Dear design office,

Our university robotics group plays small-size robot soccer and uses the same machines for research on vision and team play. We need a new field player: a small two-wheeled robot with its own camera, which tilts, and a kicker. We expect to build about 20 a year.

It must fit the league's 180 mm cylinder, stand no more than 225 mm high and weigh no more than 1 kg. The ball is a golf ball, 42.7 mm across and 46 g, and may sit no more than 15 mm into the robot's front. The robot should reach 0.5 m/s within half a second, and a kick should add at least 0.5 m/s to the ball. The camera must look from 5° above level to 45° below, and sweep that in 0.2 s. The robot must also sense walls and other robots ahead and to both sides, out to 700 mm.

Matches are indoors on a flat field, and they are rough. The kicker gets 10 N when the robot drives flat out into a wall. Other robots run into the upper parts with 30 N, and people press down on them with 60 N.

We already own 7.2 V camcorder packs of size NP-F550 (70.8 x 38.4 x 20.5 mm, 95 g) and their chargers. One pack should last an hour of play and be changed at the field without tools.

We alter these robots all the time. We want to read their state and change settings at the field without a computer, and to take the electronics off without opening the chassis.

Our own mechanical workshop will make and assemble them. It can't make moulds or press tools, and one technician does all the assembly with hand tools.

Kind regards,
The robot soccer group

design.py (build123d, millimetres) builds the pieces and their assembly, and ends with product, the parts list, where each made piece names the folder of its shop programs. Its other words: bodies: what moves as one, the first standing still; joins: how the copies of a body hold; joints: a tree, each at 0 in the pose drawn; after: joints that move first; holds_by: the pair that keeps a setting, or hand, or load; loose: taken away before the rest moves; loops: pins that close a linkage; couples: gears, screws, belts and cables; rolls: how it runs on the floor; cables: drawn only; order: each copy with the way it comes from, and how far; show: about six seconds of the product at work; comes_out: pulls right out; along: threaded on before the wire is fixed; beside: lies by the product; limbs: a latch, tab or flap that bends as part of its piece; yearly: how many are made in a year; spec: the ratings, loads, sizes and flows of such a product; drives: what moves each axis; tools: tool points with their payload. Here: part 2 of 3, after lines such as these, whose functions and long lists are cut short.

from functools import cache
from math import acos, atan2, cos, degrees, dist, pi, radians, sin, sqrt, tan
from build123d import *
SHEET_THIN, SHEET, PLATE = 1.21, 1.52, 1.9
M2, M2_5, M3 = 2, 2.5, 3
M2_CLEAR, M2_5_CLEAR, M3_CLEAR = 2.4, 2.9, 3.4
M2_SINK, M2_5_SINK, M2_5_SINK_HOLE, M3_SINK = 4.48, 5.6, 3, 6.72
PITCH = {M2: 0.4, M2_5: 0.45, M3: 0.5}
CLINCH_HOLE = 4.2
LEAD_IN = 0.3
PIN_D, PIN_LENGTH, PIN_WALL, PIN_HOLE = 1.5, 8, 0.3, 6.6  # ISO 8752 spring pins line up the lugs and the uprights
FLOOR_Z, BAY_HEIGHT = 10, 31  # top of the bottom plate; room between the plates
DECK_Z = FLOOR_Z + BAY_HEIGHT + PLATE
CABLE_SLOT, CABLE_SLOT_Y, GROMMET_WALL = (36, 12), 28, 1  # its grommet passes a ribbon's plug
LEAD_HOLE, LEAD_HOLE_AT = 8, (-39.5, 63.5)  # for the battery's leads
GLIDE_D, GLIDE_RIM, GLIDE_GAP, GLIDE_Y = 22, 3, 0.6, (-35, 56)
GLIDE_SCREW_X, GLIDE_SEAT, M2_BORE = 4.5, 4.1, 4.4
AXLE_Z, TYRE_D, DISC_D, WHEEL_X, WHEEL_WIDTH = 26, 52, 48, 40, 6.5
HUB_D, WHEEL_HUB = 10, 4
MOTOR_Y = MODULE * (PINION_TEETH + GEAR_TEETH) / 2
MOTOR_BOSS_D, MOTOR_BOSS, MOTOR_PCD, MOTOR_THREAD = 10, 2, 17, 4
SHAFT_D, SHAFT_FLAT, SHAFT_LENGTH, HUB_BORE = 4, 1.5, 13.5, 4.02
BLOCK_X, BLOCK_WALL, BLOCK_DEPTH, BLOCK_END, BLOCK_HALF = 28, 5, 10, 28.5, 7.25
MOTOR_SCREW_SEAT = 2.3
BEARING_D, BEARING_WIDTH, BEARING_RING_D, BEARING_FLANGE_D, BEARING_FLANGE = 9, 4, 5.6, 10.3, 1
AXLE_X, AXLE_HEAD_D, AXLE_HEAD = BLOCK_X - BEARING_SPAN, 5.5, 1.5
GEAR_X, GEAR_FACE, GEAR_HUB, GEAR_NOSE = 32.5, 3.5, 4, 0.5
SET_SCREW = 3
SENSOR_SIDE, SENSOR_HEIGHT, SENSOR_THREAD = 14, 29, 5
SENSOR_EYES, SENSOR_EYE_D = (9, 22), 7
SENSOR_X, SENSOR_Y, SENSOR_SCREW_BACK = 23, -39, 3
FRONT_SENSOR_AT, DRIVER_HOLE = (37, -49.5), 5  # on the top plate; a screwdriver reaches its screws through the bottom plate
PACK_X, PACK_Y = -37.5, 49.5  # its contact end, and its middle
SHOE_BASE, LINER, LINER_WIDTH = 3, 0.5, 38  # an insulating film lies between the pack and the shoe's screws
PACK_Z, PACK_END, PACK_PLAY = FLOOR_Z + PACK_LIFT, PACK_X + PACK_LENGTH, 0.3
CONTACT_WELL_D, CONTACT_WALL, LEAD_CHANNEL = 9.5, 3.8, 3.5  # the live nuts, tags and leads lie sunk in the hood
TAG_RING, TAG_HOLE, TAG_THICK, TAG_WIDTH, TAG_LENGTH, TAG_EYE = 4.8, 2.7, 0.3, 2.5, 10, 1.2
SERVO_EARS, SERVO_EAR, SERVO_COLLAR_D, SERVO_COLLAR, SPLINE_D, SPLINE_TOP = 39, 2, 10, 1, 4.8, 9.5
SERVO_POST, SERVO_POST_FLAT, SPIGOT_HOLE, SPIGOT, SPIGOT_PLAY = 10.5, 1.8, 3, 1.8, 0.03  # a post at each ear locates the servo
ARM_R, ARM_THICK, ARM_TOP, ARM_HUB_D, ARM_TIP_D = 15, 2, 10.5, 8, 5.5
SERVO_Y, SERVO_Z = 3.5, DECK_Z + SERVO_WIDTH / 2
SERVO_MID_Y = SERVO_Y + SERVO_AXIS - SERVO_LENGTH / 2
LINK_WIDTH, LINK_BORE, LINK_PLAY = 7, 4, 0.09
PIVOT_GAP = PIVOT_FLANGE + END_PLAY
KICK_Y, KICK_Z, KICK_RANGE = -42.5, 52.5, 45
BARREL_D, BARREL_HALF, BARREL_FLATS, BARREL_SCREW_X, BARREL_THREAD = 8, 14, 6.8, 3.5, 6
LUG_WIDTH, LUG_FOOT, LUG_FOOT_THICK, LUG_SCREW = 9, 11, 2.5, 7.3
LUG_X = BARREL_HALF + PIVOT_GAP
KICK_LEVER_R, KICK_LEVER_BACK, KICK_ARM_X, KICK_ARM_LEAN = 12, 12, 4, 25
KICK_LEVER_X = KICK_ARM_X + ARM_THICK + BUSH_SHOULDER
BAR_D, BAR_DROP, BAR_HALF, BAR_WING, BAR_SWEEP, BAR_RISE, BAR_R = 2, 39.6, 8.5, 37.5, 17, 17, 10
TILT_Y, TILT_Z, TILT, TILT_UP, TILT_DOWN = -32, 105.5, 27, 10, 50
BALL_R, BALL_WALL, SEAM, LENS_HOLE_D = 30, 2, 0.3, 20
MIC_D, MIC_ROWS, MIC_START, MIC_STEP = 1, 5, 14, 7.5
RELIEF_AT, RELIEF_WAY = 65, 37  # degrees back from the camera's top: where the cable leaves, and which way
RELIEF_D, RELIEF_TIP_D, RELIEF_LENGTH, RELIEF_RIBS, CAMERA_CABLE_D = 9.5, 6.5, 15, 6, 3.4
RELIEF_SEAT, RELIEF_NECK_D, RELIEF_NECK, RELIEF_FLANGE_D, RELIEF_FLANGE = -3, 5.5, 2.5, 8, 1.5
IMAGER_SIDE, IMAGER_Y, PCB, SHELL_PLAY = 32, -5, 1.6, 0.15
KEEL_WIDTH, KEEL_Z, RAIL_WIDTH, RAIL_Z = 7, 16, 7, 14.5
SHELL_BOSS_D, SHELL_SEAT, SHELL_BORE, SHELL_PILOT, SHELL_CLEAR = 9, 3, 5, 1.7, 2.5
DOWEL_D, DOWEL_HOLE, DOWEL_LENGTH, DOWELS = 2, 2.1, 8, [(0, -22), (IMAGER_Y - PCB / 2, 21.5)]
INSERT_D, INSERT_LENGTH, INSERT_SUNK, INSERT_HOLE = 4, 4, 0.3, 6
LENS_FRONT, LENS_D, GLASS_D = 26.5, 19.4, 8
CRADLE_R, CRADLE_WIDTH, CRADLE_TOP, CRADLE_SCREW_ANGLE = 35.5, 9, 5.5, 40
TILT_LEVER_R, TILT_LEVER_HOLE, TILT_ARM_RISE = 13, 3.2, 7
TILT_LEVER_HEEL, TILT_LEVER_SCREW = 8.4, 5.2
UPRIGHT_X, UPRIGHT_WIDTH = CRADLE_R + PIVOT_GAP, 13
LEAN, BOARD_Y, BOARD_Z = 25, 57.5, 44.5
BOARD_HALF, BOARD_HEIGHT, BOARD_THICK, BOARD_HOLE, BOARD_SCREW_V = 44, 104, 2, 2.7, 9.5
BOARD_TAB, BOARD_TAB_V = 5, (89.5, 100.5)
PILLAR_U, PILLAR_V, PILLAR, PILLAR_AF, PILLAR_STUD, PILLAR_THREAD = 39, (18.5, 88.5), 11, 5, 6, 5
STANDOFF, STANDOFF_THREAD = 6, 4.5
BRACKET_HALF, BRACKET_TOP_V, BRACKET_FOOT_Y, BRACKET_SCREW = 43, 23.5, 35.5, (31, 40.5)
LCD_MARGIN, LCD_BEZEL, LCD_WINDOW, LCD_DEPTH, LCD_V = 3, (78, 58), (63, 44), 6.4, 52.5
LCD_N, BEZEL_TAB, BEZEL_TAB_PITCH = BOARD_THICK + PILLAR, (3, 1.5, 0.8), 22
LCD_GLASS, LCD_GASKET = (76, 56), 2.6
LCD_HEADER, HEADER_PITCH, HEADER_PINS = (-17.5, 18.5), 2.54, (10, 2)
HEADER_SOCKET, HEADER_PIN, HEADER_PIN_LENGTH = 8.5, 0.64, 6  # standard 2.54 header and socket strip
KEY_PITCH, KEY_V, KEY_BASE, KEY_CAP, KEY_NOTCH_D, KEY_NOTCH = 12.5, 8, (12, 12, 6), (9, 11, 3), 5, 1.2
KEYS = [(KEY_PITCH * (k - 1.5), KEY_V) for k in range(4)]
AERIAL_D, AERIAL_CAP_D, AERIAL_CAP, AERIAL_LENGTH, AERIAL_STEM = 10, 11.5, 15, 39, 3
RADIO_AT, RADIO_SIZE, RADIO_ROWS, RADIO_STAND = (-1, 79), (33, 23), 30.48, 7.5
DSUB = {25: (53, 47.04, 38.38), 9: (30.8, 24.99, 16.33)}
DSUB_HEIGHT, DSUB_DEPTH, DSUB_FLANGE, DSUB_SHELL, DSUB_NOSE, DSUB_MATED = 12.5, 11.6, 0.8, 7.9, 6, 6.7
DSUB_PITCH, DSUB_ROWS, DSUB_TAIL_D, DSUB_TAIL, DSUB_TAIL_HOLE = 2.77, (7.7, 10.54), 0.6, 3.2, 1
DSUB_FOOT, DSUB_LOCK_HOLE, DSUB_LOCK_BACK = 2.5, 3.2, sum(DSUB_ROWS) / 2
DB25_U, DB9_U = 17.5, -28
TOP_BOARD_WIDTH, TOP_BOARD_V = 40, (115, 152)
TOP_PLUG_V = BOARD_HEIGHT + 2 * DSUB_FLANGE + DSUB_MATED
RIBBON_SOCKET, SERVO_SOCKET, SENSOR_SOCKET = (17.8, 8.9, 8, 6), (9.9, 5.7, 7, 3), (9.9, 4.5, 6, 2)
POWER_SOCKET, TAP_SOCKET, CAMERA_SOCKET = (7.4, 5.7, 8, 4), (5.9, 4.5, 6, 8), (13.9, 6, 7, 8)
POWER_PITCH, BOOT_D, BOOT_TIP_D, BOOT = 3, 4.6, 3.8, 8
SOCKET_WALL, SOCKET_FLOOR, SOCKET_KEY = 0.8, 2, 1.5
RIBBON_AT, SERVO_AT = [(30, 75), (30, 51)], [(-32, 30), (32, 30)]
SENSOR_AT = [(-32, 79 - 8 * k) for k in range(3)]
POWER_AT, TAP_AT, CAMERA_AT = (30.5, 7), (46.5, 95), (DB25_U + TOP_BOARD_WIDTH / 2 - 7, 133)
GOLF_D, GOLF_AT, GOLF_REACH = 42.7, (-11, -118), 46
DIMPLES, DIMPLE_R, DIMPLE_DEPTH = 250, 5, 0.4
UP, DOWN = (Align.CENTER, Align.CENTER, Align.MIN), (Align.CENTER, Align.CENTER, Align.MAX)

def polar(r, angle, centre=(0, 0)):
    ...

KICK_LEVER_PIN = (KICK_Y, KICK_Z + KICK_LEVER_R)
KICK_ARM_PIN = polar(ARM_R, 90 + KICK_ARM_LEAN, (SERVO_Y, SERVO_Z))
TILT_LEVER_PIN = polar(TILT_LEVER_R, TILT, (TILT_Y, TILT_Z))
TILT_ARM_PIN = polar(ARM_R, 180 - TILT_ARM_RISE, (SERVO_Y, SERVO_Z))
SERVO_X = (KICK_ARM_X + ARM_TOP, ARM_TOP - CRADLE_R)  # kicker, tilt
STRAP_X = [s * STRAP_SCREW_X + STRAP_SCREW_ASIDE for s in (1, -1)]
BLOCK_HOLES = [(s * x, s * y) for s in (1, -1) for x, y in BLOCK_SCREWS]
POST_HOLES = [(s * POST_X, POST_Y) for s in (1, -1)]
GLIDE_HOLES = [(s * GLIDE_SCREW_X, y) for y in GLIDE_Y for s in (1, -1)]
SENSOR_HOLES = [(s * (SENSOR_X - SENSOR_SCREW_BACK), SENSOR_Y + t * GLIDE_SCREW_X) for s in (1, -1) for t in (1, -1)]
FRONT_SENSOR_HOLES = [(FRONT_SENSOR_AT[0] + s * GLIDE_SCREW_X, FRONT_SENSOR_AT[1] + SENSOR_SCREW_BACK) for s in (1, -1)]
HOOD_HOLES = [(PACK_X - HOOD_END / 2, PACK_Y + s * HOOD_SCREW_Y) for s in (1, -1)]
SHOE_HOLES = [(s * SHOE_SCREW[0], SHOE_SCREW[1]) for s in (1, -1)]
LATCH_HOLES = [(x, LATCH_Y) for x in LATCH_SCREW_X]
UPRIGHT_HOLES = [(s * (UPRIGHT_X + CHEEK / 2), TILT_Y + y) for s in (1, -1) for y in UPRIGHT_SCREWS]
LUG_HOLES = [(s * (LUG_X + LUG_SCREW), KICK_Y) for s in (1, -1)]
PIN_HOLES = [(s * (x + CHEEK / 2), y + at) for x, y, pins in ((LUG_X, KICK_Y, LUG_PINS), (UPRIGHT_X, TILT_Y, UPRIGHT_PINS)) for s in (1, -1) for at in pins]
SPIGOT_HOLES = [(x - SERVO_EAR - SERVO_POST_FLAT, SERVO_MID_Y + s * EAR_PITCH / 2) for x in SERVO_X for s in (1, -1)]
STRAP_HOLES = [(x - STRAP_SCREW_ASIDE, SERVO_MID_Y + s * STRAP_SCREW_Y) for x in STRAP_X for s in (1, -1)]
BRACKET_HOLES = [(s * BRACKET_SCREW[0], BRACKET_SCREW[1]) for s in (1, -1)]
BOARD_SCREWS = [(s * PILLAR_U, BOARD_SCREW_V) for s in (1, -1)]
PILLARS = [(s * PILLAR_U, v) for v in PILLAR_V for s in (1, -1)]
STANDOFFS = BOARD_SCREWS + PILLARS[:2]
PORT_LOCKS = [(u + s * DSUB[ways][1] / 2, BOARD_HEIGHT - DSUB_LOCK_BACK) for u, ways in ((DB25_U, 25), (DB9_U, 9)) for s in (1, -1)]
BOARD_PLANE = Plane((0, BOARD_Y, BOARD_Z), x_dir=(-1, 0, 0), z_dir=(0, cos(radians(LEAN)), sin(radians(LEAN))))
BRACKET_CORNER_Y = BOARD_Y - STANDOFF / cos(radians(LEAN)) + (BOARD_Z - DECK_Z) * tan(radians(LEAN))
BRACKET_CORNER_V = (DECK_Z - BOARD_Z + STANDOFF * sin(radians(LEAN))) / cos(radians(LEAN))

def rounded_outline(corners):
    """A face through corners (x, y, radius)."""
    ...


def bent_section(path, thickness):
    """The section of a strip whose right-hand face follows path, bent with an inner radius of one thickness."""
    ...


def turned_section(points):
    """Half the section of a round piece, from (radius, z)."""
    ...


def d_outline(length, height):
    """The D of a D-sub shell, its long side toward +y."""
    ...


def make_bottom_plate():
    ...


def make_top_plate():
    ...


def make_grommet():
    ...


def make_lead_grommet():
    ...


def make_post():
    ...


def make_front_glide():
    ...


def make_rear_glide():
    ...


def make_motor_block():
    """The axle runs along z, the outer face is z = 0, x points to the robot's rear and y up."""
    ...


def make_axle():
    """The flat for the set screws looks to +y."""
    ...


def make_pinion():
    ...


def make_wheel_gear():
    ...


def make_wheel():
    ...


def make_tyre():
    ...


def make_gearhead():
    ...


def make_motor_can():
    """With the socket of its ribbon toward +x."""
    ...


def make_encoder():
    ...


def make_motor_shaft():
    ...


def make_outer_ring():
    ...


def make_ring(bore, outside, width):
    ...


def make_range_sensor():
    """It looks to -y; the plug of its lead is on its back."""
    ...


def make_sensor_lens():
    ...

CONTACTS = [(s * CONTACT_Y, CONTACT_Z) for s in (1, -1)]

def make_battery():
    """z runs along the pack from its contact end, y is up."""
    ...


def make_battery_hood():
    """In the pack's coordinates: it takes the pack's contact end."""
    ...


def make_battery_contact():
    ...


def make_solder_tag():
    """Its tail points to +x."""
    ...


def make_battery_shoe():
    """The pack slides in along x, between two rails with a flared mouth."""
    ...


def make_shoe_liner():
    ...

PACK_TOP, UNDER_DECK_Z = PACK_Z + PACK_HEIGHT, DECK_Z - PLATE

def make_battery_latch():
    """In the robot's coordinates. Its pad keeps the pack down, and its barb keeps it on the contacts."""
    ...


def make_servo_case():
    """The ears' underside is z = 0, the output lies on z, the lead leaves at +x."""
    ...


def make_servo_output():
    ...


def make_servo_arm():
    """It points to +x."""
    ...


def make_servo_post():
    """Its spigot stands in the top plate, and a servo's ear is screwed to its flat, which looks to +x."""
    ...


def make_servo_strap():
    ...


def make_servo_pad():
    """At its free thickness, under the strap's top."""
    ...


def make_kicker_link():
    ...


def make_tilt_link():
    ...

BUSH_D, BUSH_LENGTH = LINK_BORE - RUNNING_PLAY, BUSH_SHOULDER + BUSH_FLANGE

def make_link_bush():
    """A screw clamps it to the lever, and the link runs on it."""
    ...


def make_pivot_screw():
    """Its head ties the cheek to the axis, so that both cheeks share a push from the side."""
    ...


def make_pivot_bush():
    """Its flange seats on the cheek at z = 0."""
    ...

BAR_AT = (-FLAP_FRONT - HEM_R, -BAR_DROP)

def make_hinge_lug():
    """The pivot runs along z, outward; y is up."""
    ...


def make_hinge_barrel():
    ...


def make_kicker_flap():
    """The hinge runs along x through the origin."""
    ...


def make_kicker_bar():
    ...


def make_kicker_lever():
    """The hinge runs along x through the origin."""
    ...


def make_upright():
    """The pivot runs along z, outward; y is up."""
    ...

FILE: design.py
def cradle_outline():
    """A half ring with short straight ends."""
    with BuildSketch() as outline:
        with BuildLine():
            Polyline((-BALL_R, 0), (-BALL_R, CRADLE_TOP), (-CRADLE_R, CRADLE_TOP), (-CRADLE_R, 0))
            ThreePointArc((-CRADLE_R, 0), (0, -CRADLE_R), (CRADLE_R, 0))
            Polyline((CRADLE_R, 0), (CRADLE_R, CRADLE_TOP), (BALL_R, CRADLE_TOP), (BALL_R, 0))
            ThreePointArc((BALL_R, 0), (0, -BALL_R), (-BALL_R, 0))
        make_face()
    return outline.sketch


def make_cradle():
    with BuildPart() as cradle:
        extrude(cradle_outline(), CRADLE_WIDTH / 2, both=True)
        with Locations((SHEET - CRADLE_R, -TILT_LEVER_HEEL)):  # rebate for the tilt lever
            Box(2 * SHEET, 2 * CRADLE_WIDTH, CRADLE_WIDTH, align=(Align.MAX, Align.MIN, Align.CENTER), mode=Mode.SUBTRACT)
        Cylinder(M3 / 2, 2 * CRADLE_R, rotation=(0, 90, 0), mode=Mode.SUBTRACT)
        with Locations(Location((-CRADLE_R, -TILT_LEVER_SCREW, 0), (0, -90, 0))):
            Hole(M2 / 2, CRADLE_WIDTH)
        for s in (1, -1):
            way = polar(1, s * CRADLE_SCREW_ANGLE - 90)
            with Locations(Plane(Vector(*way) * CRADLE_R, z_dir=way)):
                CounterSinkHole(M3_CLEAR / 2, M3_SINK / 2, CRADLE_R - BALL_R + 1, 90)
    return cradle.part


def tilt_lever_outline():
    half = CRADLE_WIDTH / 2
    return rounded_outline([(-half, -TILT_LEVER_HEEL, 0.5), (half, -TILT_LEVER_HEEL, 0.5), (half, -half, 1), (TILT_LEVER_R + half, -half, half - 0.5),
                            (TILT_LEVER_R + half, half, half - 0.5), (-half, half, 0.5)])


def make_tilt_lever():
    with BuildPart() as lever:
        extrude(tilt_lever_outline(), SHEET)
        Hole(TILT_LEVER_HOLE / 2)
        with Locations((TILT_LEVER_R, 0)):
            Hole(M2 / 2)
        with Locations(Location((0, -TILT_LEVER_SCREW, 0), (180, 0, 0))):
            CounterSinkHole(M2_CLEAR / 2, M2_SINK / 2, counter_sink_angle=90)
    return lever.part


# In the camera's coordinates the lens looks to -y and z is its top.
RELIEF_PLANE = Plane((0, *polar(BALL_R, 90 - RELIEF_AT)), x_dir=(1, 0, 0), z_dir=(0, *polar(1, 90 - RELIEF_WAY)))
RELIEF_END = RELIEF_SEAT - RELIEF_NECK - RELIEF_FLANGE


def insert_way(side):
    return Vector(side * sin(radians(CRADLE_SCREW_ANGLE)), 0, -cos(radians(CRADLE_SCREW_ANGLE)))


def mic_ways():
    """A triangle of sound holes in the right half, pointing at the lens."""
    spots = [(radians(MIC_START + row * MIC_STEP * sqrt(3) / 2), radians((k - (MIC_ROWS - 1 - row) / 2) * MIC_STEP)) for row in range(MIC_ROWS) for k in range(MIC_ROWS - row)]
    return [Vector(-cos(a) * cos(b), -sin(a) * cos(b), sin(b)) for a, b in spots]


def camera_shell(side):
    """The half on that side of x = 0."""
    inward, room = Plane.YZ, BALL_R - BALL_WALL
    with BuildPart(mode=Mode.PRIVATE) as cavity:
        Sphere(room, rotation=(0, 90, 0))
        with BuildSketch(inward):  # keel, rails for the imager and the screw's boss stand on the seam
            with Locations((0, -KEEL_Z)):
                Rectangle(KEEL_WIDTH, BALL_R, align=(Align.CENTER, Align.MAX))
            with Locations(*[(IMAGER_Y - PCB / 2, s * (RAIL_Z + BALL_R / 2)) for s in (1, -1)]):
                Rectangle(RAIL_WIDTH, BALL_R)
            Circle(SHELL_BOSS_D / 2)
        extrude(amount=BALL_R, both=True, mode=Mode.SUBTRACT)
        with Locations(RELIEF_PLANE.offset(RELIEF_SEAT - RELIEF_NECK)):
            Cylinder(RELIEF_D / 2 + BALL_WALL, RELIEF_LENGTH, align=UP, mode=Mode.SUBTRACT)
    with BuildPart() as shell:
        Sphere(BALL_R, rotation=(0, 0, 90 + side * 90))
        Cone(BALL_R - SEAM, 2 * BALL_R, BALL_R + SEAM, rotation=(0, side * 90, 0), align=UP, mode=Mode.INTERSECT)  # one half, with the seam's chamfer
        add(cavity.part, mode=Mode.SUBTRACT)
        with Locations(Plane.XZ.offset(BALL_R / 2)):
            Cylinder(LENS_HOLE_D / 2, BALL_R, align=UP, mode=Mode.SUBTRACT)
        with Locations((0, IMAGER_Y - PCB / 2, 0)):
            Box(IMAGER_SIDE + 2 * SHELL_PLAY, PCB + 2 * SHELL_PLAY, IMAGER_SIDE + 2 * SHELL_PLAY, mode=Mode.SUBTRACT)
        for start, length, d in ((RELIEF_SEAT, RELIEF_LENGTH, RELIEF_D), (RELIEF_SEAT - RELIEF_NECK, RELIEF_NECK, RELIEF_NECK_D), (RELIEF_END - 1, RELIEF_FLANGE + 1, RELIEF_FLANGE_D)):
            with Locations(RELIEF_PLANE.offset(start)):
                Cylinder(d / 2 + SHELL_PLAY, length, align=UP, mode=Mode.SUBTRACT)
        with BuildSketch(inward):
            with Locations(*DOWELS):
                Circle(DOWEL_HOLE / 2)
        extrude(amount=DOWEL_LENGTH / 2 + 0.5, both=True, mode=Mode.SUBTRACT)
        with Locations(Plane(insert_way(side) * BALL_R, z_dir=insert_way(side))):
            Hole(INSERT_D / 2, INSERT_HOLE)
        if side > 0:
            with Locations(inward.offset(BALL_R)):
                CounterBoreHole(SHELL_CLEAR / 2, SHELL_BORE / 2, BALL_R - SHELL_SEAT)
        else:
            with Locations(inward):
                Hole(SHELL_PILOT / 2, room)
            with Locations(*[Plane(way * BALL_R, z_dir=way) for way in mic_ways()]):
                Cylinder(MIC_D / 2, 2 * BALL_WALL + 1, mode=Mode.SUBTRACT)
    return shell.part


def make_left_shell():
    return camera_shell(1)


def make_right_shell():
    return camera_shell(-1)


def make_strain_relief():
    step = (RELIEF_LENGTH - RELIEF_SEAT) / RELIEF_RIBS
    ribs = []
    for k in range(RELIEF_RIBS):
        r, z = (RELIEF_D + (RELIEF_TIP_D - RELIEF_D) * (k / (RELIEF_RIBS - 1)) ** 2) / 2, RELIEF_SEAT + k * step
        ribs += [(r, z), (r, z + 0.65 * step), (r - 1, z + 0.65 * step), (r - 1, z + step)]
    neck = RELIEF_SEAT - RELIEF_NECK
    with BuildPart() as relief:
        revolve(turned_section([(CAMERA_CABLE_D / 2, RELIEF_END), (RELIEF_FLANGE_D / 2, RELIEF_END), (RELIEF_FLANGE_D / 2, neck), (RELIEF_NECK_D / 2, neck),
                                (RELIEF_NECK_D / 2, RELIEF_SEAT), *ribs, (CAMERA_CABLE_D / 2, RELIEF_LENGTH)]), Axis.Z)
    return relief.part


# The camera module looks along +z from the back of its board
LENS_TOP, HOLDER_SIDE, HOLDER, FILTER_Z, IMAGER_PLUG, IMAGER_PLUG_Y = LENS_FRONT + IMAGER_Y, 16, 5, 4, (12, 5, 4), -9


def make_imager_board():
    with BuildPart() as board:
        Box(IMAGER_SIDE, IMAGER_SIDE, PCB, align=UP)
        with Locations((0, 0, PCB)):
            Box(10, 10, 1.5, align=UP)  # image sensor
        with Locations((0, IMAGER_PLUG_Y)):
            Box(*IMAGER_PLUG, align=DOWN)
    return board.part


def make_lens_holder():
    with BuildPart() as holder:
        with Locations((0, 0, PCB)):
            Box(HOLDER_SIDE, HOLDER_SIDE, HOLDER, align=UP)
            Cylinder(7, LENS_TOP - PCB, align=UP)
        with Locations((0, 0, LENS_TOP)):
            Cylinder(LENS_D / 2, 3, align=DOWN)  # focus ring
            Hole(GLASS_D / 2 + 0.02)
        with Locations((0, 0, PCB)):
            Box(12, 12, FILTER_Z - PCB, align=UP, mode=Mode.SUBTRACT)
    return holder.part


def make_lens_glass():
    with BuildPart() as glass:
        with BuildSketch(Plane.XZ):
            with BuildLine():
                Polyline((0, LENS_TOP), (0, LENS_TOP - 4), (GLASS_D / 2, LENS_TOP - 4), (GLASS_D / 2, LENS_TOP - 1))
                TangentArc((0, LENS_TOP), (GLASS_D / 2, LENS_TOP - 1), tangent=(1, 0))
            make_face()
        revolve(axis=Axis.Z)
    return glass.part


def make_infrared_filter():
    with BuildPart() as pane:
        with Locations((0, 0, FILTER_Z)):
            Cylinder(GLASS_D / 2, 0.8, align=UP)
    return pane.part


# ---------------------------------------------------------------- controller

BRACKET_FOOT, BRACKET_FLANGE = BRACKET_CORNER_Y - BRACKET_FOOT_Y, BRACKET_TOP_V - BRACKET_CORNER_V
BRACKET_PATH = [(-BRACKET_FOOT, 0), (0, 0), polar(BRACKET_FLANGE, 90 + LEAN)]


def make_controller_bracket():
    """The origin is the outer corner of its bend, on the deck."""
    flange = Plane((0, 0, 0), x_dir=BOARD_PLANE.x_dir, z_dir=BOARD_PLANE.z_dir)
    with BuildPart() as bracket:
        with BuildSketch(Plane.YZ):
            add(bent_section(BRACKET_PATH, PLATE))
        extrude(amount=BRACKET_HALF, both=True)
        with BuildSketch(flange):
            with Locations(*[(u, v - BRACKET_CORNER_V) for u, v in STANDOFFS]):
                Circle(M2_5_CLEAR / 2)
        extrude(amount=-PLATE, mode=Mode.SUBTRACT)
        with Locations(*[(x, y - BRACKET_CORNER_Y) for x, y in BRACKET_HOLES]):
            Cylinder(CLINCH_HOLE / 2, PLATE, align=UP, mode=Mode.SUBTRACT)
    return bracket.part


BOARD_CORNERS = [(-BOARD_HALF, 0, 0), (BOARD_HALF, 0, 0), (BOARD_HALF, BOARD_TAB_V[0], 1), (BOARD_HALF + BOARD_TAB, BOARD_TAB_V[0], 0), (BOARD_HALF + BOARD_TAB, BOARD_TAB_V[1], 0),
                 (BOARD_HALF, BOARD_TAB_V[1], 1), (BOARD_HALF, BOARD_HEIGHT, 0), (-BOARD_HALF, BOARD_HEIGHT, 0)]
TOP_BOARD_CORNERS = [(DB25_U + s * TOP_BOARD_WIDTH / 2, TOP_BOARD_V[k], 0) for s, k in ((-1, 0), (1, 0), (1, 1), (-1, 1))]


def dsub_pins(ways):
    """(x, row) of each contact."""
    return [((k - (n - 1) / 2) * DSUB_PITCH, row) for row, n in enumerate((ways // 2 + 1, ways // 2)) for k in range(n)]


def dsub_tails(ways, u=0, v=0, facing=1):
    """The solder tails of a D-sub whose flange stands at (u, v), and which mates up or down the board."""
    return [(u + x, v - facing * DSUB_ROWS[1 - row]) for x, row in dsub_pins(ways)]


PARALLEL_TAILS, SERIAL_TAILS, TOP_PLUG_TAILS = dsub_tails(25, DB25_U, BOARD_HEIGHT), dsub_tails(9, DB9_U, BOARD_HEIGHT), dsub_tails(25, DB25_U, TOP_PLUG_V, -1)


def make_controller_board():
    with BuildPart() as board:
        extrude(rounded_outline(BOARD_CORNERS), BOARD_THICK)
        for holes, d in ((BOARD_SCREWS + PILLARS, BOARD_HOLE), (PORT_LOCKS, DSUB_LOCK_HOLE), (PARALLEL_TAILS + SERIAL_TAILS, DSUB_TAIL_HOLE)):
            with Locations(*holes):
                Hole(d / 2)
    return board.part


def make_top_board():
    with BuildPart() as board:
        extrude(rounded_outline(TOP_BOARD_CORNERS), PCB)
        with Locations(*TOP_PLUG_TAILS):
            Hole(DSUB_TAIL_HOLE / 2)
    return board.part


def make_pillar(length=PILLAR, thread=PILLAR_THREAD):
    with BuildPart() as pillar:
        with BuildSketch():
            RegularPolygon(PILLAR_AF / 2, 6, major_radius=False)
        extrude(amount=length)
        Cylinder(M2_5 / 2, PILLAR_STUD, align=DOWN)
        with Locations((0, 0, length)):
            Hole(M2_5 / 2, thread)
    return pillar.part


def make_display_board():
    with BuildPart() as board:
        with Locations((0, sum(PILLAR_V) / 2)):
            Box(2 * (PILLAR_U + LCD_MARGIN), PILLAR_V[1] - PILLAR_V[0] + 2 * LCD_MARGIN, PCB, align=UP)
        with Locations(*PILLARS):
            Hole(M2_5_CLEAR / 2)
        with Locations(LCD_HEADER):
            with GridLocations(HEADER_PITCH, HEADER_PITCH, *HEADER_PINS):
                Hole(0.5)
    return board.part


def make_display_bezel():
    with BuildPart() as bezel:
        with Locations((0, LCD_V, PCB)):
            Box(*LCD_BEZEL, LCD_DEPTH, align=UP)
        fillet(bezel.edges().group_by(Axis.Z)[-1] + bezel.edges().filter_by(Axis.Z), 0.6)
        with Locations((0, LCD_V, PCB)):
            Box(LCD_BEZEL[0] - 1, LCD_BEZEL[1] - 1, LCD_DEPTH - 0.8, align=UP, mode=Mode.SUBTRACT)
            Box(*LCD_WINDOW, LCD_DEPTH, align=UP, mode=Mode.SUBTRACT)
            with GridLocations(BEZEL_TAB_PITCH, LCD_BEZEL[1] + BEZEL_TAB[1] - 0.5, 3, 2):  # the tabs that hold it to its board
                Box(*BEZEL_TAB, align=UP)
    return bezel.part


def make_display_glass():
    with BuildPart() as glass:
        with Locations((0, LCD_V, PCB + LCD_GASKET)):
            Box(*LCD_GLASS, LCD_DEPTH - 0.8 - LCD_GASKET, align=UP)
    return glass.part


def make_display_gasket():
    """The rubber contact strips that the glass lies on, drawn a little into it."""
    with BuildPart() as gasket:
        with BuildSketch(Plane.XY.offset(PCB)):
            with Locations((0, LCD_V)):
                Rectangle(*LCD_GLASS)
                offset(amount=-2.5, mode=Mode.SUBTRACT)
        extrude(amount=LCD_GASKET + 0.4)
    return gasket.part


def make_display_socket():
    with BuildPart() as strip:
        Box(*[n * HEADER_PITCH for n in HEADER_PINS], HEADER_SOCKET, align=UP)
        with Locations((0, 0, HEADER_SOCKET)):
            with GridLocations(HEADER_PITCH, HEADER_PITCH, *HEADER_PINS):
                Box(HEADER_PIN - 0.04, HEADER_PIN - 0.04, HEADER_PIN_LENGTH + 0.5, align=DOWN, mode=Mode.SUBTRACT)  # the contacts grip the pins
    return strip.part


def make_display_header():
    """Soldered into the display's board; it plugs into the socket under it."""
    with BuildPart() as header:
        with Locations((0, 0, HEADER_SOCKET)):
            Box(*[n * HEADER_PITCH for n in HEADER_PINS], PILLAR - HEADER_SOCKET, align=UP)
            with GridLocations(HEADER_PITCH, HEADER_PITCH, *HEADER_PINS):
                Box(HEADER_PIN, HEADER_PIN, HEADER_PIN_LENGTH, align=DOWN)
                Cylinder(0.5, PILLAR - HEADER_SOCKET + PCB + 0.8, align=UP)
    return header.part


def make_key_switch():
    with BuildPart() as switch:
        Box(*KEY_BASE, align=UP)
    return switch.part


def make_key_cap():
    with BuildPart() as cap:
        with Locations((0, 0, KEY_BASE[2])):
            Box(*KEY_CAP, align=UP)
        fillet(cap.edges().group_by(Axis.Z)[-1] + cap.edges().filter_by(Axis.Z), 0.7)
        with GridLocations(0, KEY_CAP[1] + KEY_NOTCH_D - 2 * KEY_NOTCH, 1, 2):
            Hole(KEY_NOTCH_D / 2)
    return cap.part


def make_aerial():
    """Its stud takes the place of the display's upper right screw."""
    with BuildPart() as aerial:
        Cylinder(M2_5 / 2, 5, align=DOWN)
        Cylinder(PILLAR_AF / 2, AERIAL_STEM, align=UP)
        with Locations((0, 0, AERIAL_STEM)):
            Cylinder(AERIAL_D / 2, AERIAL_LENGTH - AERIAL_STEM, align=UP)
        with Locations((0, 0, AERIAL_LENGTH)):
            Cylinder(AERIAL_CAP_D / 2, AERIAL_CAP, align=DOWN)
        fillet(aerial.edges().group_by(Axis.Z)[-1], 1.5)
        with BuildSketch(*[Plane.XY.offset(AERIAL_LENGTH - AERIAL_CAP - 2.5 * k) for k in range(1, 9)]):  # the helix shows through the sleeve
            Circle(AERIAL_D / 2)
            Circle(AERIAL_D / 2 - 0.25, mode=Mode.SUBTRACT)
        extrude(amount=0.8, mode=Mode.SUBTRACT)
    return aerial.part


def make_radio_board():
    with BuildPart() as board:
        with Locations((0, 0, RADIO_STAND)):
            Box(*RADIO_SIZE, 1, align=UP)
        with GridLocations(RADIO_ROWS, HEADER_PITCH, 2, 9):
            Hole(0.6)
    return board.part


def make_radio_can():
    """The screening can between its two rows of pins."""
    with BuildPart() as can:
        with Locations((0, 0, RADIO_STAND)):
            Box(RADIO_ROWS - 4, RADIO_SIZE[1] - 1, 4.5, align=DOWN)
            Box(RADIO_SIZE[0] - 0.6, RADIO_SIZE[1] - 1, 0.5, align=DOWN)
        with GridLocations(RADIO_ROWS, HEADER_PITCH, 2, 9):
            Cylinder(0.6, RADIO_STAND + 1.8, align=UP)
    return can.part


def make_dsub_body(ways):
    """It stands on the board at z = 0; the back of its flange is y = 0, and it mates toward +y."""
    length, screws, _ = DSUB[ways]
    with BuildPart() as body:
        Box(screws - 7, DSUB_DEPTH, DSUB_HEIGHT, align=(Align.CENTER, Align.MAX, Align.MIN))
        Box(length, 3, DSUB_HEIGHT, align=(Align.CENTER, Align.MAX, Align.MIN))
        Box(length, DSUB_DEPTH, DSUB_FOOT, align=(Align.CENTER, Align.MAX, Align.MIN))
        with Locations(*[(s * screws / 2, -DSUB_LOCK_BACK) for s in (1, -1)]):
            Hole(DSUB_LOCK_HOLE / 2)
        with Locations(*dsub_tails(ways)):
            Cylinder(DSUB_TAIL_D / 2, DSUB_TAIL, align=DOWN)
    return body.part


def make_board_lock():
    """A forked rivet in a port's foot, soldered into the board under it."""
    with BuildPart() as lock:
        with Locations((0, 0, DSUB_FOOT)):
            Cylinder(DSUB_LOCK_HOLE / 2 + 0.7, 0.4, align=UP)
            Cylinder(DSUB_LOCK_HOLE / 2 - 0.02, DSUB_FOOT + BOARD_THICK + 1.2, align=DOWN)
        chamfer(lock.edges().group_by(Axis.Z)[0], LEAD_IN)
        Hole(1)
        Box(0.8, DSUB_LOCK_HOLE, 2 * BOARD_THICK, align=DOWN, mode=Mode.SUBTRACT)
    return lock.part


def make_dsub_shell(ways, plug=False):
    length, screws, nose = DSUB[ways]
    face = Plane((0, DSUB_FLANGE, DSUB_HEIGHT / 2), x_dir=(-1, 0, 0), z_dir=(0, 1, 0))
    with BuildPart() as shell:
        with BuildSketch(face):
            RectangleRounded(length, DSUB_HEIGHT, 1)
        extrude(amount=-DSUB_FLANGE)
        with BuildSketch(face):
            add(d_outline(nose, DSUB_SHELL))
            if plug:
                offset(amount=0.5)
                add(d_outline(nose, DSUB_SHELL - 0.04), mode=Mode.SUBTRACT)
        extrude(amount=DSUB_NOSE)
        if not plug:
            with BuildSketch(face.offset(DSUB_NOSE)):
                with Locations(*[(x, 1.42 - 2.84 * row) for x, row in dsub_pins(ways)]):
                    Circle(0.55)
            extrude(amount=-4, mode=Mode.SUBTRACT)
            with BuildSketch(face):  # jack posts
                with GridLocations(screws, 0, 2, 1):
                    RegularPolygon(2.375, 6, major_radius=False)
                    Circle(1.2, mode=Mode.SUBTRACT)
            extrude(amount=DSUB_MATED if ways == 25 else 5)
    return shell.part


def make_socket(size):
    length, width, height, _ = size
    with BuildPart() as socket:
        Box(length, width, height, align=UP)
        with Locations((0, 0, SOCKET_FLOOR)):
            Box(length - 2 * SOCKET_WALL, width - 2 * SOCKET_WALL, height, align=UP, mode=Mode.SUBTRACT)
            Box(SOCKET_KEY, width, height, align=(Align.CENTER, Align.MIN, Align.MIN), mode=Mode.SUBTRACT)
    return socket.part


def make_plug(size):
    length, width, height, proud = size
    with BuildPart() as plug:
        with Locations((0, 0, SOCKET_FLOOR)):
            Box(length - 2 * SOCKET_WALL, width - 2 * SOCKET_WALL, height + proud - SOCKET_FLOOR, align=UP)
            Box(SOCKET_KEY, width / 2, height - SOCKET_FLOOR, align=(Align.CENTER, Align.MIN, Align.MIN))
        with Locations((0, 0, height + proud)):
            Box(length - 0.6, width - 0.6, proud - 0.5, align=DOWN)
        chamfer(plug.edges().group_by(Axis.Z)[-1], 0.4)
        if size == CAMERA_SOCKET:  # a boot guards its cable
            with Locations((0, 0, height + proud)):
                Cone(BOOT_D / 2, BOOT_TIP_D / 2, BOOT, align=UP)
    return plug.part


# ---------------------------------------------------------------- standard parts


@cache
def make_pan_screw(d, length, head_d, head):
    with BuildPart() as screw:
        Cylinder(head_d / 2, head, align=UP)
        fillet(screw.edges().group_by(Axis.Z)[-1], 0.55 * head)
        Cylinder(d / 2, length, align=DOWN)
        chamfer(screw.edges().group_by(Axis.Z)[0], 0.12 * d)
        with Locations((0, 0, head)):
            Box(d, 0.25 * d, head, mode=Mode.SUBTRACT)
            Box(0.25 * d, d, head, mode=Mode.SUBTRACT)
    return screw.part


@cache
def make_socket_screw(d, length, kind):
    """A cap screw, a countersunk screw or a set screw."""
    top, key = (d, 0.75 * d) if kind == "cap" else (0, 0.6 * d if kind == "sunk" else 0.5 * d)
    with BuildPart() as screw:
        Cylinder(d / 2, length, align=DOWN)
        chamfer(screw.edges().group_by(Axis.Z)[0], 0.12 * d)
        if kind == "cap":
            Cylinder(0.95 * d, d, align=UP)
        if kind == "sunk":
            Cone(d / 2, 1.12 * d, 0.62 * d, align=DOWN)
        with BuildSketch(Plane.XY.offset(top)):
            RegularPolygon(key / 2, 6, major_radius=False)
        extrude(amount=-0.45 * d, mode=Mode.SUBTRACT)
    return screw.part


def make_hex_nut(d, flats, height):
    with BuildPart() as nut:
        with BuildSketch():
            RegularPolygon(flats / 2, 6, major_radius=False)
            Circle(d / 2, mode=Mode.SUBTRACT)
        extrude(amount=height)
    return nut.part


def make_clinch_nut():
    with BuildPart() as nut:
        Cylinder(3.15, 1.5, align=UP)
        Cylinder(CLINCH_HOLE / 2, 0.9, align=DOWN)
        Hole(M2_5 / 2)
    return nut.part


def make_dowel():
    with BuildPart() as dowel:
        Cylinder(DOWEL_D / 2, DOWEL_LENGTH, align=UP)
        chamfer(dowel.edges().filter_by(GeomType.CIRCLE), 0.2)
    return dowel.part


def make_spring_pin():
    with BuildPart() as pin:
        Cylinder(PIN_D / 2, PIN_LENGTH, align=UP)
        chamfer(pin.edges().filter_by(GeomType.CIRCLE), PIN_WALL / 2)
        Hole(PIN_D / 2 - PIN_WALL)
        Box(0.18, PIN_D, PIN_LENGTH, align=(Align.CENTER, Align.MAX, Align.MIN), mode=Mode.SUBTRACT)
    return pin.part


def make_insert():
    with BuildPart() as insert:
        Cylinder(INSERT_D / 2, INSERT_LENGTH, align=DOWN)
        Hole(M3 / 2)
    return insert.part


def make_golf_ball():
    with BuildPart() as ball:
        Sphere(GOLF_D / 2)
        spots = [polar(1, degrees(acos(1 - (2 * k + 1) / DIMPLES))) for k in range(DIMPLES)]
        ways = [Vector(*polar(r, 137.51 * k), z) for k, (z, r) in enumerate(spots)]
        with Locations(*[Plane(way * (GOLF_D / 2 + DIMPLE_R - DIMPLE_DEPTH), z_dir=way) * Rot(90, 0, 0) * Rot(0, 0, 90) for way in ways]):
            Sphere(DIMPLE_R, mode=Mode.SUBTRACT)
    return ball.part


# ---------------------------------------------------------------- places


def along_x(x, y=0.0, z=0.0, turn=0.0, side=1):
    """A piece's z runs to +x (or to -x), and its y up, before it is turned about x."""
    return Pos(x, y, z) * Rot(turn, 0, 0) * Plane((0, 0, 0), x_dir=(0, side, 0), z_dir=(side, 0, 0)).location


def from_below(x, y, z):
    return Location((x, y, z), (180, 0, 0))


def on_rear(u, v, n=BOARD_THICK, turn=0):
    return BOARD_PLANE.location * Pos(u, v, n) * Rot(0, 0, turn)


def on_front(u, v, turn=0):
    return BOARD_PLANE.location * Pos(u, v, 0) * Rot(0, 180, 0) * Rot(0, 0, turn)


def link_place(x, start, end):
    return along_x(x, *start, turn=degrees(atan2(end[1] - start[1], end[0] - start[0])))


SIDES = (Location(), Rot(0, 0, 180))  # the left drive and the right one are alike, turned end for end
UNDER_Z = FLOOR_Z - PLATE
MOTOR_X, LANE_Z = BLOCK_X - BLOCK_WALL, UNDER_DECK_Z - 2.5  # the leads run between the motors and the top plate
KICKER, CAMERA = Pos(0, KICK_Y, KICK_Z), Pos(0, TILT_Y, TILT_Z) * Rot(TILT, 0, 0)
IMAGER = CAMERA * Pos(0, IMAGER_Y, 0) * Rot(90, 0, 0)
PACK = along_x(PACK_X, PACK_Y, PACK_Z)
SERVOS = [Plane((x, SERVO_Y, SERVO_Z), x_dir=(0, 1, 0), z_dir=(-1, 0, 0)).location for x in SERVO_X]
ARMS = [SERVOS[0] * Rot(0, 0, -90 - KICK_ARM_LEAN), SERVOS[1] * Rot(0, 0, 180 + TILT_ARM_RISE)]
SENSORS = [Pos(*FRONT_SENSOR_AT, DECK_Z), Pos(SENSOR_X, SENSOR_Y, FLOOR_Z) * Rot(0, 0, 90), Pos(-SENSOR_X, SENSOR_Y, FLOOR_Z) * Rot(0, 0, -90)]
TOP_PLUG = on_rear(DB25_U, TOP_PLUG_V, turn=180)
CAMERA_PLUG = on_rear(*CAMERA_AT, BOARD_THICK + CAMERA_SOCKET[1] / 2) * Rot(0, 90, 0) * Rot(0, 0, 90)
# A box header's keyway lies beside its odd pins, as in IEC 60603-13
RIBBON_PLUGS, SERVO_PLUGS, SENSOR_PLUGS = [on_front(*at, -90) for at in RIBBON_AT], [on_front(*at) for at in SERVO_AT], [on_front(*at) for at in SENSOR_AT]
POWER_PLUG, TAP_PLUG = on_rear(*POWER_AT), on_rear(*TAP_AT, turn=90)
KICK_LINK_X, TILT_LINK_X = KICK_ARM_X + ARM_THICK + LINK_PLAY, -CRADLE_R - LINK_PLAY - SHEET

if __name__ == "__main__":
    block, axle, pinion, gear, wheel, tyre = make_motor_block(), make_axle(), make_pinion(), make_wheel_gear(), make_wheel(), make_tyre()
    gearhead, can, encoder, shaft = make_gearhead(), make_motor_can(), make_encoder(), make_motor_shaft()
    inner_ring, outer_ring = make_ring(SHAFT_D, BEARING_RING_D, BEARING_WIDTH), make_outer_ring()
    post, sensor, eye, contact = make_post(), make_range_sensor(), make_sensor_lens(), make_battery_contact()
    case, output, arm, strap, bush, pivot = make_servo_case(), make_servo_output(), make_servo_arm(), make_servo_strap(), make_link_bush(), make_pivot_screw()
    lug, upright, pivot_bush, dowel, insert = make_hinge_lug(), make_upright(), make_pivot_bush(), make_dowel(), make_insert()
    servo_post, spring_pin, tag, lock = make_servo_post(), make_spring_pin(), make_solder_tag(), make_board_lock()
    pillar, standoff, clinch_nut, nut, key, cap = make_pillar(), make_pillar(STANDOFF, STANDOFF_THREAD), make_clinch_nut(), make_hex_nut(M2_5, 5, 2), make_key_switch(), make_key_cap()
    sockets, plugs = ({size: make(size) for size in (RIBBON_SOCKET, SERVO_SOCKET, SENSOR_SOCKET, POWER_SOCKET, TAP_SOCKET, CAMERA_SOCKET)} for make in (make_socket, make_plug))
    m2, m2_5 = (lambda length: make_pan_screw(M2, length, 4, 1.6)), (lambda length: make_pan_screw(M2_5, length, 5, 2.1))
    motor_places = [side * along_x(MOTOR_X, -MOTOR_Y, AXLE_Z) for side in SIDES]
    bearing_places = [side * along_x(x, 0, AXLE_Z, side=s) for side in SIDES for x, s in ((AXLE_X, 1), (BLOCK_X, -1))]
    hub_places = [side * along_x(x, y, AXLE_Z) for side in SIDES for x, y in ((GEAR_X - GEAR_HUB / 2, 0), (GEAR_X - GEAR_HUB / 2, -MOTOR_Y), (WHEEL_X - WHEEL_HUB / 2, 0))]

    pin_places = [along_x(KICK_LEVER_X, *KICK_LEVER_PIN, side=-1), along_x(KICK_ARM_X + ARM_THICK, *KICK_ARM_PIN), *[along_x(-CRADLE_R, *at, side=-1) for at in (TILT_LEVER_PIN, TILT_ARM_PIN)]]
    pivot_places = [along_x(s * x, y, z, side=s) for x, y, z in ((BARREL_HALF, KICK_Y, KICK_Z), (CRADLE_R, TILT_Y, TILT_Z)) for s in (1, -1)]

    assembly = Compound(children=[
        Pos(0, 0, UNDER_Z) * make_bottom_plate(),  # Bottom plate-1
        Pos(0, 0, UNDER_DECK_Z) * make_top_plate(),  # Top plate-1
        *[Pos(x, y, FLOOR_Z) * post for x, y in POST_HOLES],  # Post
        from_below(0, GLIDE_Y[0], UNDER_Z) * make_front_glide(),  # Front glide-1
        from_below(0, GLIDE_Y[1], UNDER_Z) * make_rear_glide(),  # Rear glide-1
        *[side * along_x(BLOCK_X, 0, AXLE_Z) * block for side in SIDES],  # Motor block
        *[place * gearhead for place in motor_places],  # Gearhead
        *[place * can for place in motor_places],  # Motor
        *[place * encoder for place in motor_places],  # Encoder
        *[place * shaft for place in motor_places],  # Motor shaft
        *[place * Pos(0, 0, GEAR_X - MOTOR_X) * pinion for place in motor_places],  # Pinion
        *[place * Pos(0, s * MOTOR_PCD / 2, BLOCK_WALL - MOTOR_SCREW_SEAT) * make_socket_screw(M2, 6, "cap") for place in motor_places for s in (1, -1)],  # Motor screw
        *[place * outer_ring for place in bearing_places],  # Bearing outer ring
        *[place * inner_ring for place in bearing_places],  # Bearing inner ring
        *[side * along_x(AXLE_X, 0, AXLE_Z) * axle for side in SIDES],  # Axle
        *[side * along_x(GEAR_X, 0, AXLE_Z) * gear for side in SIDES],  # Wheel gear
        *[side * along_x(WHEEL_X, 0, AXLE_Z) * wheel for side in SIDES],  # Wheel
        *[side * along_x(WHEEL_X, 0, AXLE_Z) * tyre for side in SIDES],  # Tyre
        *[place * Pos(0, SHAFT_FLAT + SET_SCREW, 0) * Rot(-90, 0, 0) * make_socket_screw(M2_5, SET_SCREW, "set") for place in hub_places],  # Set screw
        *[place * sensor for place in SENSORS],  # Range sensor
        *[place * Pos(0, 2 - SENSOR_SIDE / 2, z) * Rot(90, 0, 0) * eye for place in SENSORS for z in SENSOR_EYES],  # Sensor lens
        Pos(0, PACK_Y, FLOOR_Z) * make_battery_shoe(),  # Battery shoe-1
        Pos(0, PACK_Y, FLOOR_Z + SHOE_BASE) * make_shoe_liner(),  # Shoe liner-1
        PACK * make_battery_hood(),  # Battery hood-1
        *[PACK * Pos(*at) * contact for at in CONTACTS],  # Battery contact
        *[PACK * Pos(*at, -CONTACT_WALL - TAG_THICK) * Rot(0, 0, 90) * tag for at in CONTACTS],  # Solder tag
        *[PACK * from_below(*at, -CONTACT_WALL - TAG_THICK) * nut for at in CONTACTS],  # Contact nut
        PACK * make_battery(),  # Battery-1
        make_battery_latch(),  # Battery latch-1
        *[Pos(x, y, DECK_Z) * make_pan_screw(2.2, 6.5, 4.2, 1.8) for x, y in LATCH_HOLES],  # Latch screw
        *[from_below(x, y, UNDER_Z) * m2_5(6) for x, y in BLOCK_HOLES],  # Block screw
        *[Pos(x, y, DECK_Z) * make_socket_screw(M2_5, 6, "sunk") for x, y in BLOCK_HOLES + POST_HOLES],  # Plate screw
        *[from_below(x, y, UNDER_Z) * make_socket_screw(M2_5, 6, "sunk") for x, y in POST_HOLES],  # Plate screw
        *[from_below(x, y, UNDER_Z - GLIDE_SEAT) * m2(10) for x, y in GLIDE_HOLES[:2]],  # Front glide screw
        *[from_below(x, y, UNDER_Z - GLIDE_SEAT) * m2(8) for x, y in GLIDE_HOLES[2:]],  # Rear glide screw
        *[Pos(x, y, FLOOR_Z) * make_hex_nut(M2, 4, 1.6) for x, y in GLIDE_HOLES[:2]],  # Glide nut
        *[from_below(x, y, UNDER_Z) * m2(6) for x, y in SENSOR_HOLES],  # Floor screw
        *[from_below(x, y, UNDER_DECK_Z) * m2(6) for x, y in FRONT_SENSOR_HOLES],  # Front sensor screw
        *[from_below(x, y, UNDER_Z) * make_pan_screw(2.9, 9.5, 5.5, 2.4) for x, y in HOOD_HOLES],  # Hood screw
        *[from_below(x, y, UNDER_Z) * m2(4) for x, y in SHOE_HOLES],  # Shoe screw
        *[Pos(x, y, DECK_Z + SHEET_THIN) * m2_5(5) for x, y in STRAP_HOLES],  # Strap screw
        *[place * case for place in SERVOS],  # Servo case
        *[place * output for place in ARMS],  # Servo output
        *[place * arm for place in ARMS],  # Servo arm
        *[Pos(x, y, DECK_Z) * servo_post for x, y in SPIGOT_HOLES],  # Servo post
        *[along_x(x + SERVO_POST_FLAT + SERVO_EAR, y, SERVO_Z) * m2(6) for x, y in SPIGOT_HOLES],  # Ear screw
        *[Pos(x, SERVO_MID_Y, DECK_Z) * Rot(0, 0, 90) * strap for x in STRAP_X],  # Servo strap
        *[Pos(x, SERVO_MID_Y, DECK_Z) * Rot(0, 0, 90) * make_servo_pad() for x in STRAP_X],  # Servo pad
        *[along_x(s * LUG_X, KICK_Y, KICK_Z, side=s) * lug for s in (1, -1)],  # Hinge lug
        *[Pos(x, y, DECK_Z + LUG_FOOT_THICK) * m2_5(6) for x, y in LUG_HOLES],  # Lug screw
        *[from_below(x, y, UNDER_DECK_Z) * m2_5(6) for x, y in BRACKET_HOLES],  # Bracket screw
        *[on_rear(u, v) * m2_5(6) for u, v in BOARD_SCREWS],  # Board screw
        *[on_rear(u, v, LCD_N + PCB) * m2_5(5) for u, v in (*PILLARS[:2], PILLARS[3])],  # Pan screw
        along_x(0, KICK_Y, KICK_Z) * make_hinge_barrel(),  # Hinge barrel-1
        KICKER * make_kicker_flap(),  # Kicker flap-1
        KICKER * Pos(0, *BAR_AT) * Rot(-BAR_RISE, 0, 0) * make_kicker_bar(),  # Kicker bar-1
        KICKER * make_kicker_lever(),  # Kicker lever-1
        *[KICKER * from_below(s * BARREL_SCREW_X, 0, -BARREL_FLATS / 2 - SHEET) * m2(4) for s in (1, -1)],  # Barrel screw
        *[KICKER * Pos(s * BARREL_SCREW_X, 0, BARREL_FLATS / 2 + SHEET) * m2(4) for s in (1, -1)],  # Barrel screw
        link_place(KICK_LINK_X, KICK_LEVER_PIN, KICK_ARM_PIN) * make_kicker_link(),  # Kicker link-1
        link_place(TILT_LINK_X, TILT_LEVER_PIN, TILT_ARM_PIN) * make_tilt_link(),  # Tilt link-1
        *[place * bush for place in pin_places],  # Link bush
        *[place * Pos(0, 0, BUSH_LENGTH) * make_socket_screw(M2, 6, "sunk") for place in pin_places[::2]],  # Lever screw
        *[place * from_below(0, 0, -SHEET) * make_hex_nut(M2, 4, 1.6) for place in pin_places[::2]],  # Lever nut
        *[place * Pos(0, 0, BUSH_LENGTH) * make_socket_screw(M2, 5, "sunk") for place in pin_places[1::2]],  # Arm screw
        *[place * pivot for place in pivot_places],  # Pivot screw
        *[place * from_below(0, 0, PIVOT_GAP) * pivot_bush for place in pivot_places],  # Pivot bush
        *[along_x(s * UPRIGHT_X, TILT_Y, TILT_Z, side=s) * upright for s in (1, -1)],  # Upright
        *[Pos(x, y, UNDER_DECK_Z) * spring_pin for x, y in PIN_HOLES],  # Spring pin
        *[from_below(x, y, UNDER_DECK_Z) * make_socket_screw(M2, 6, "cap") for x, y in UPRIGHT_HOLES],  # Upright screw
        CAMERA * Rot(90, 0, 0) * make_cradle(),  # Cradle-1
        CAMERA * along_x(-CRADLE_R) * make_tilt_lever(),  # Tilt lever-1
        CAMERA * along_x(-CRADLE_R, 0, -TILT_LEVER_SCREW, side=-1) * make_socket_screw(M2, 5, "sunk"),  # Heel screw-1
        CAMERA * make_left_shell(),  # Left shell-1
        CAMERA * make_right_shell(),  # Right shell-1
        *[CAMERA * along_x(-DOWEL_LENGTH / 2, y, z) * dowel for y, z in DOWELS],  # Shell dowel
        CAMERA * along_x(SHELL_SEAT) * make_pan_screw(2.2, 9.5, 4.2, 1.8),  # Shell screw-1
        *[CAMERA * Plane(insert_way(s) * (BALL_R - INSERT_SUNK), z_dir=insert_way(s)).location * insert for s in (1, -1)],  # Shell insert
        *[CAMERA * Plane(insert_way(s) * CRADLE_R, z_dir=insert_way(s)).location * make_socket_screw(M3, 10, "sunk") for s in (1, -1)],  # Cradle screw
        CAMERA * RELIEF_PLANE.location * make_strain_relief(),  # Strain relief-1
        IMAGER * make_imager_board(),  # Imager board-1
        IMAGER * make_lens_holder(),  # Lens holder-1
        IMAGER * make_lens_glass(),  # Lens-1
        IMAGER * make_infrared_filter(),  # Infrared filter-1
        Pos(0, BRACKET_CORNER_Y, DECK_Z) * make_controller_bracket(),  # Controller bracket-1
        *[Pos(x, y, DECK_Z + PLATE) * clinch_nut for x, y in BRACKET_HOLES],  # Clinch nut
        *[from_below(x, y, UNDER_DECK_Z) * clinch_nut for x, y in LUG_HOLES + STRAP_HOLES],  # Clinch nut
        Pos(0, CABLE_SLOT_Y, UNDER_DECK_Z) * make_grommet(),  # Grommet-1
        Pos(*LEAD_HOLE_AT, UNDER_DECK_Z) * make_lead_grommet(),  # Lead grommet-1
        *[on_rear(u, v, -STANDOFF) * standoff for u, v in STANDOFFS],  # Standoff
        *[on_front(u, v) * Pos(0, 0, STANDOFF + PLATE) * nut for u, v in STANDOFFS],  # Standoff nut
        on_rear(0, 0, 0) * make_controller_board(),  # Controller board-1
        *[on_rear(u, v) * pillar for u, v in PILLARS],  # Pillar
        *[on_front(u, v) * nut for u, v in PILLARS[2:]],  # Pillar nut
        on_rear(0, 0, LCD_N) * make_display_board(),  # Display board-1
        on_rear(0, 0, LCD_N) * make_display_bezel(),  # Display bezel-1
        on_rear(0, 0, LCD_N) * make_display_glass(),  # Display glass-1
        on_rear(0, 0, LCD_N) * make_display_gasket(),  # Display gasket-1
        on_rear(*LCD_HEADER) * make_display_socket(),  # Display socket-1
        on_rear(*LCD_HEADER) * make_display_header(),  # Display header-1
        *[on_rear(*at) * key for at in KEYS],  # Key switch
        *[on_rear(*at) * cap for at in KEYS],  # Key cap
        on_rear(*PILLARS[2], LCD_N + PCB) * make_aerial(),  # Aerial-1
        on_front(*RADIO_AT) * make_radio_board(),  # Radio board-1
        on_front(*RADIO_AT) * make_radio_can(),  # Radio can-1
        on_rear(DB25_U, BOARD_HEIGHT) * make_dsub_body(25),  # Parallel port-1
        on_rear(DB25_U, BOARD_HEIGHT) * make_dsub_shell(25),  # Parallel port shell-1
        on_rear(DB9_U, BOARD_HEIGHT) * make_dsub_body(9),  # Serial port-1
        on_rear(DB9_U, BOARD_HEIGHT) * make_dsub_shell(9),  # Serial port shell-1
        *[on_rear(*at) * lock for at in PORT_LOCKS[:2]],  # Parallel port lock
        *[on_rear(*at) * lock for at in PORT_LOCKS[2:]],  # Serial port lock
        on_rear(0, 0, BOARD_THICK - PCB) * make_top_board(),  # Top board-1
        TOP_PLUG * make_dsub_body(25),  # Top plug-1
        TOP_PLUG * make_dsub_shell(25, plug=True),  # Top plug shell-1
        *[place * sockets[RIBBON_SOCKET] for place in RIBBON_PLUGS],  # Ribbon socket
        *[place * plugs[RIBBON_SOCKET] for place in RIBBON_PLUGS],  # Ribbon plug
        *[place * sockets[SERVO_SOCKET] for place in SERVO_PLUGS],  # Servo socket
        *[place * plugs[SERVO_SOCKET] for place in SERVO_PLUGS],  # Servo plug
        *[place * sockets[SENSOR_SOCKET] for place in SENSOR_PLUGS],  # Sensor socket
        *[place * plugs[SENSOR_SOCKET] for place in SENSOR_PLUGS],  # Sensor plug
        POWER_PLUG * sockets[POWER_SOCKET],  # Battery socket-1
        POWER_PLUG * plugs[POWER_SOCKET],  # Battery plug-1
        TAP_PLUG * sockets[TAP_SOCKET],  # Camera power socket-1
        TAP_PLUG * plugs[TAP_SOCKET],  # Camera power plug-1
        CAMERA_PLUG * sockets[CAMERA_SOCKET],  # Camera socket-1
        CAMERA_PLUG * plugs[CAMERA_SOCKET],  # Camera plug-1
        Pos(*GOLF_AT, GOLF_D / 2) * make_golf_ball(),  # Golf ball-1
    ])

# ---------------------------------------------------------------- product


def made(folder, material, finish, **more):
    return {"folder": folder, "material": material, "finish": finish, **more}


def bought(name, material, finish, grams, **more):
    return {"bought": name, "material": material, "finish": finish, "grams": grams, **more}


def thread(male, d, start, end):
    return {"male": male, "d": d, "pitch": PITCH[d], "from": list(start), "to": list(end)}


def copies(piece, *numbers):
    return [f"{piece}-{n}" for n in numbers]


def put(names, way=None, travel=20, **more):
    return {"put": [names] if isinstance(names, str) else names, **({"from": list(way), "travel": travel} if way else {}), **more}


def group(name, *steps):
    return {"group": name, "steps": list(steps)}


def hinge(name, on, moves, at, **more):
    return {"name": name, "type": "hinge", "on": on, "moves": moves, "at": list(at), "axis": [1, 0, 0], **more}


def spot(place, at, way):
    """A point and a direction on a placed piece, in the robot's frame."""
    start = (place * Pos(*at)).position
    return start, ((place * Pos(*(Vector(at) + Vector(way)))).position - start).normalized()


def cable(d, colour, points, body="chassis"):
    """points: (point, direction), or (point, direction, body)."""
    return {"d": d, "finish": f"{colour} plastic", "through": [[p[2] if len(p) > 2 else body, list(Vector(p[0])), list(Vector(p[1]).normalized())] for p in points]}


def flat_cable(d, colours, points, plug_pitch=None):
    """Wires side by side, which may fan out to their plug's pitch; points: (point, direction, the way across the cable)."""
    pitches = [d] * (len(points) - 1) + [plug_pitch or d]
    return [cable(d, colour, [(Vector(p) + Vector(across).normalized() * (pitch * (k - (len(colours) - 1) / 2)), way) for (p, way, across), pitch in zip(points, pitches)])
            for k, colour in enumerate(colours)]


def plug_mouth(place, size, x=0.0, y=0.0, boot=0.0):
    """Where a lead enters its plug."""
    return spot(place, (x, y, size[2] + size[3] + boot), (0, 0, -1))


ABOVE, BELOW, LEFT, RIGHT, FRONT = (0, 0, 1), (0, 0, -1), (1, 0, 0), (-1, 0, 0), (0, -1, 0)
REAR_N, FRONT_N, UP_V = tuple(BOARD_PLANE.z_dir), tuple(-BOARD_PLANE.z_dir), tuple(BOARD_PLANE.y_dir)
CAMERA_UP = (0, *polar(1, 90 + TILT))


def drive_steps(k, s):
    out, inward, pair = (s, 0, 0), (-s, 0, 0), (2 * k - 1, 2 * k)
    return [
        group(f"wheel {k}", put(f"Wheel-{k}"), put(f"Tyre-{k}", out, 10)),
        group(f"drive {k}", put(f"Motor block-{k}"),
              put([f"Bearing outer ring-{pair[0]}", f"Bearing inner ring-{pair[0]}"], inward),
              put([f"Bearing outer ring-{pair[1]}", f"Bearing inner ring-{pair[1]}"], out), put(f"Axle-{k}", inward, 35),
              put([f"{part}-{k}" for part in ("Gearhead", "Motor", "Encoder", "Motor shaft")], inward, 25), put(copies("Motor screw", *pair), out),
              put(f"Wheel gear-{k}", out, 25), put(f"Set screw-{3 * k - 2}", ABOVE, 15),
              put(f"Pinion-{k}", out, 15), put(f"Set screw-{3 * k - 1}", ABOVE, 15),
              put(f"@wheel {k}", out, 15), put(f"Set screw-{3 * k}", ABOVE, 30)),
        put(f"@drive {k}", ABOVE, 60), put(copies("Block screw", *pair), BELOW)]
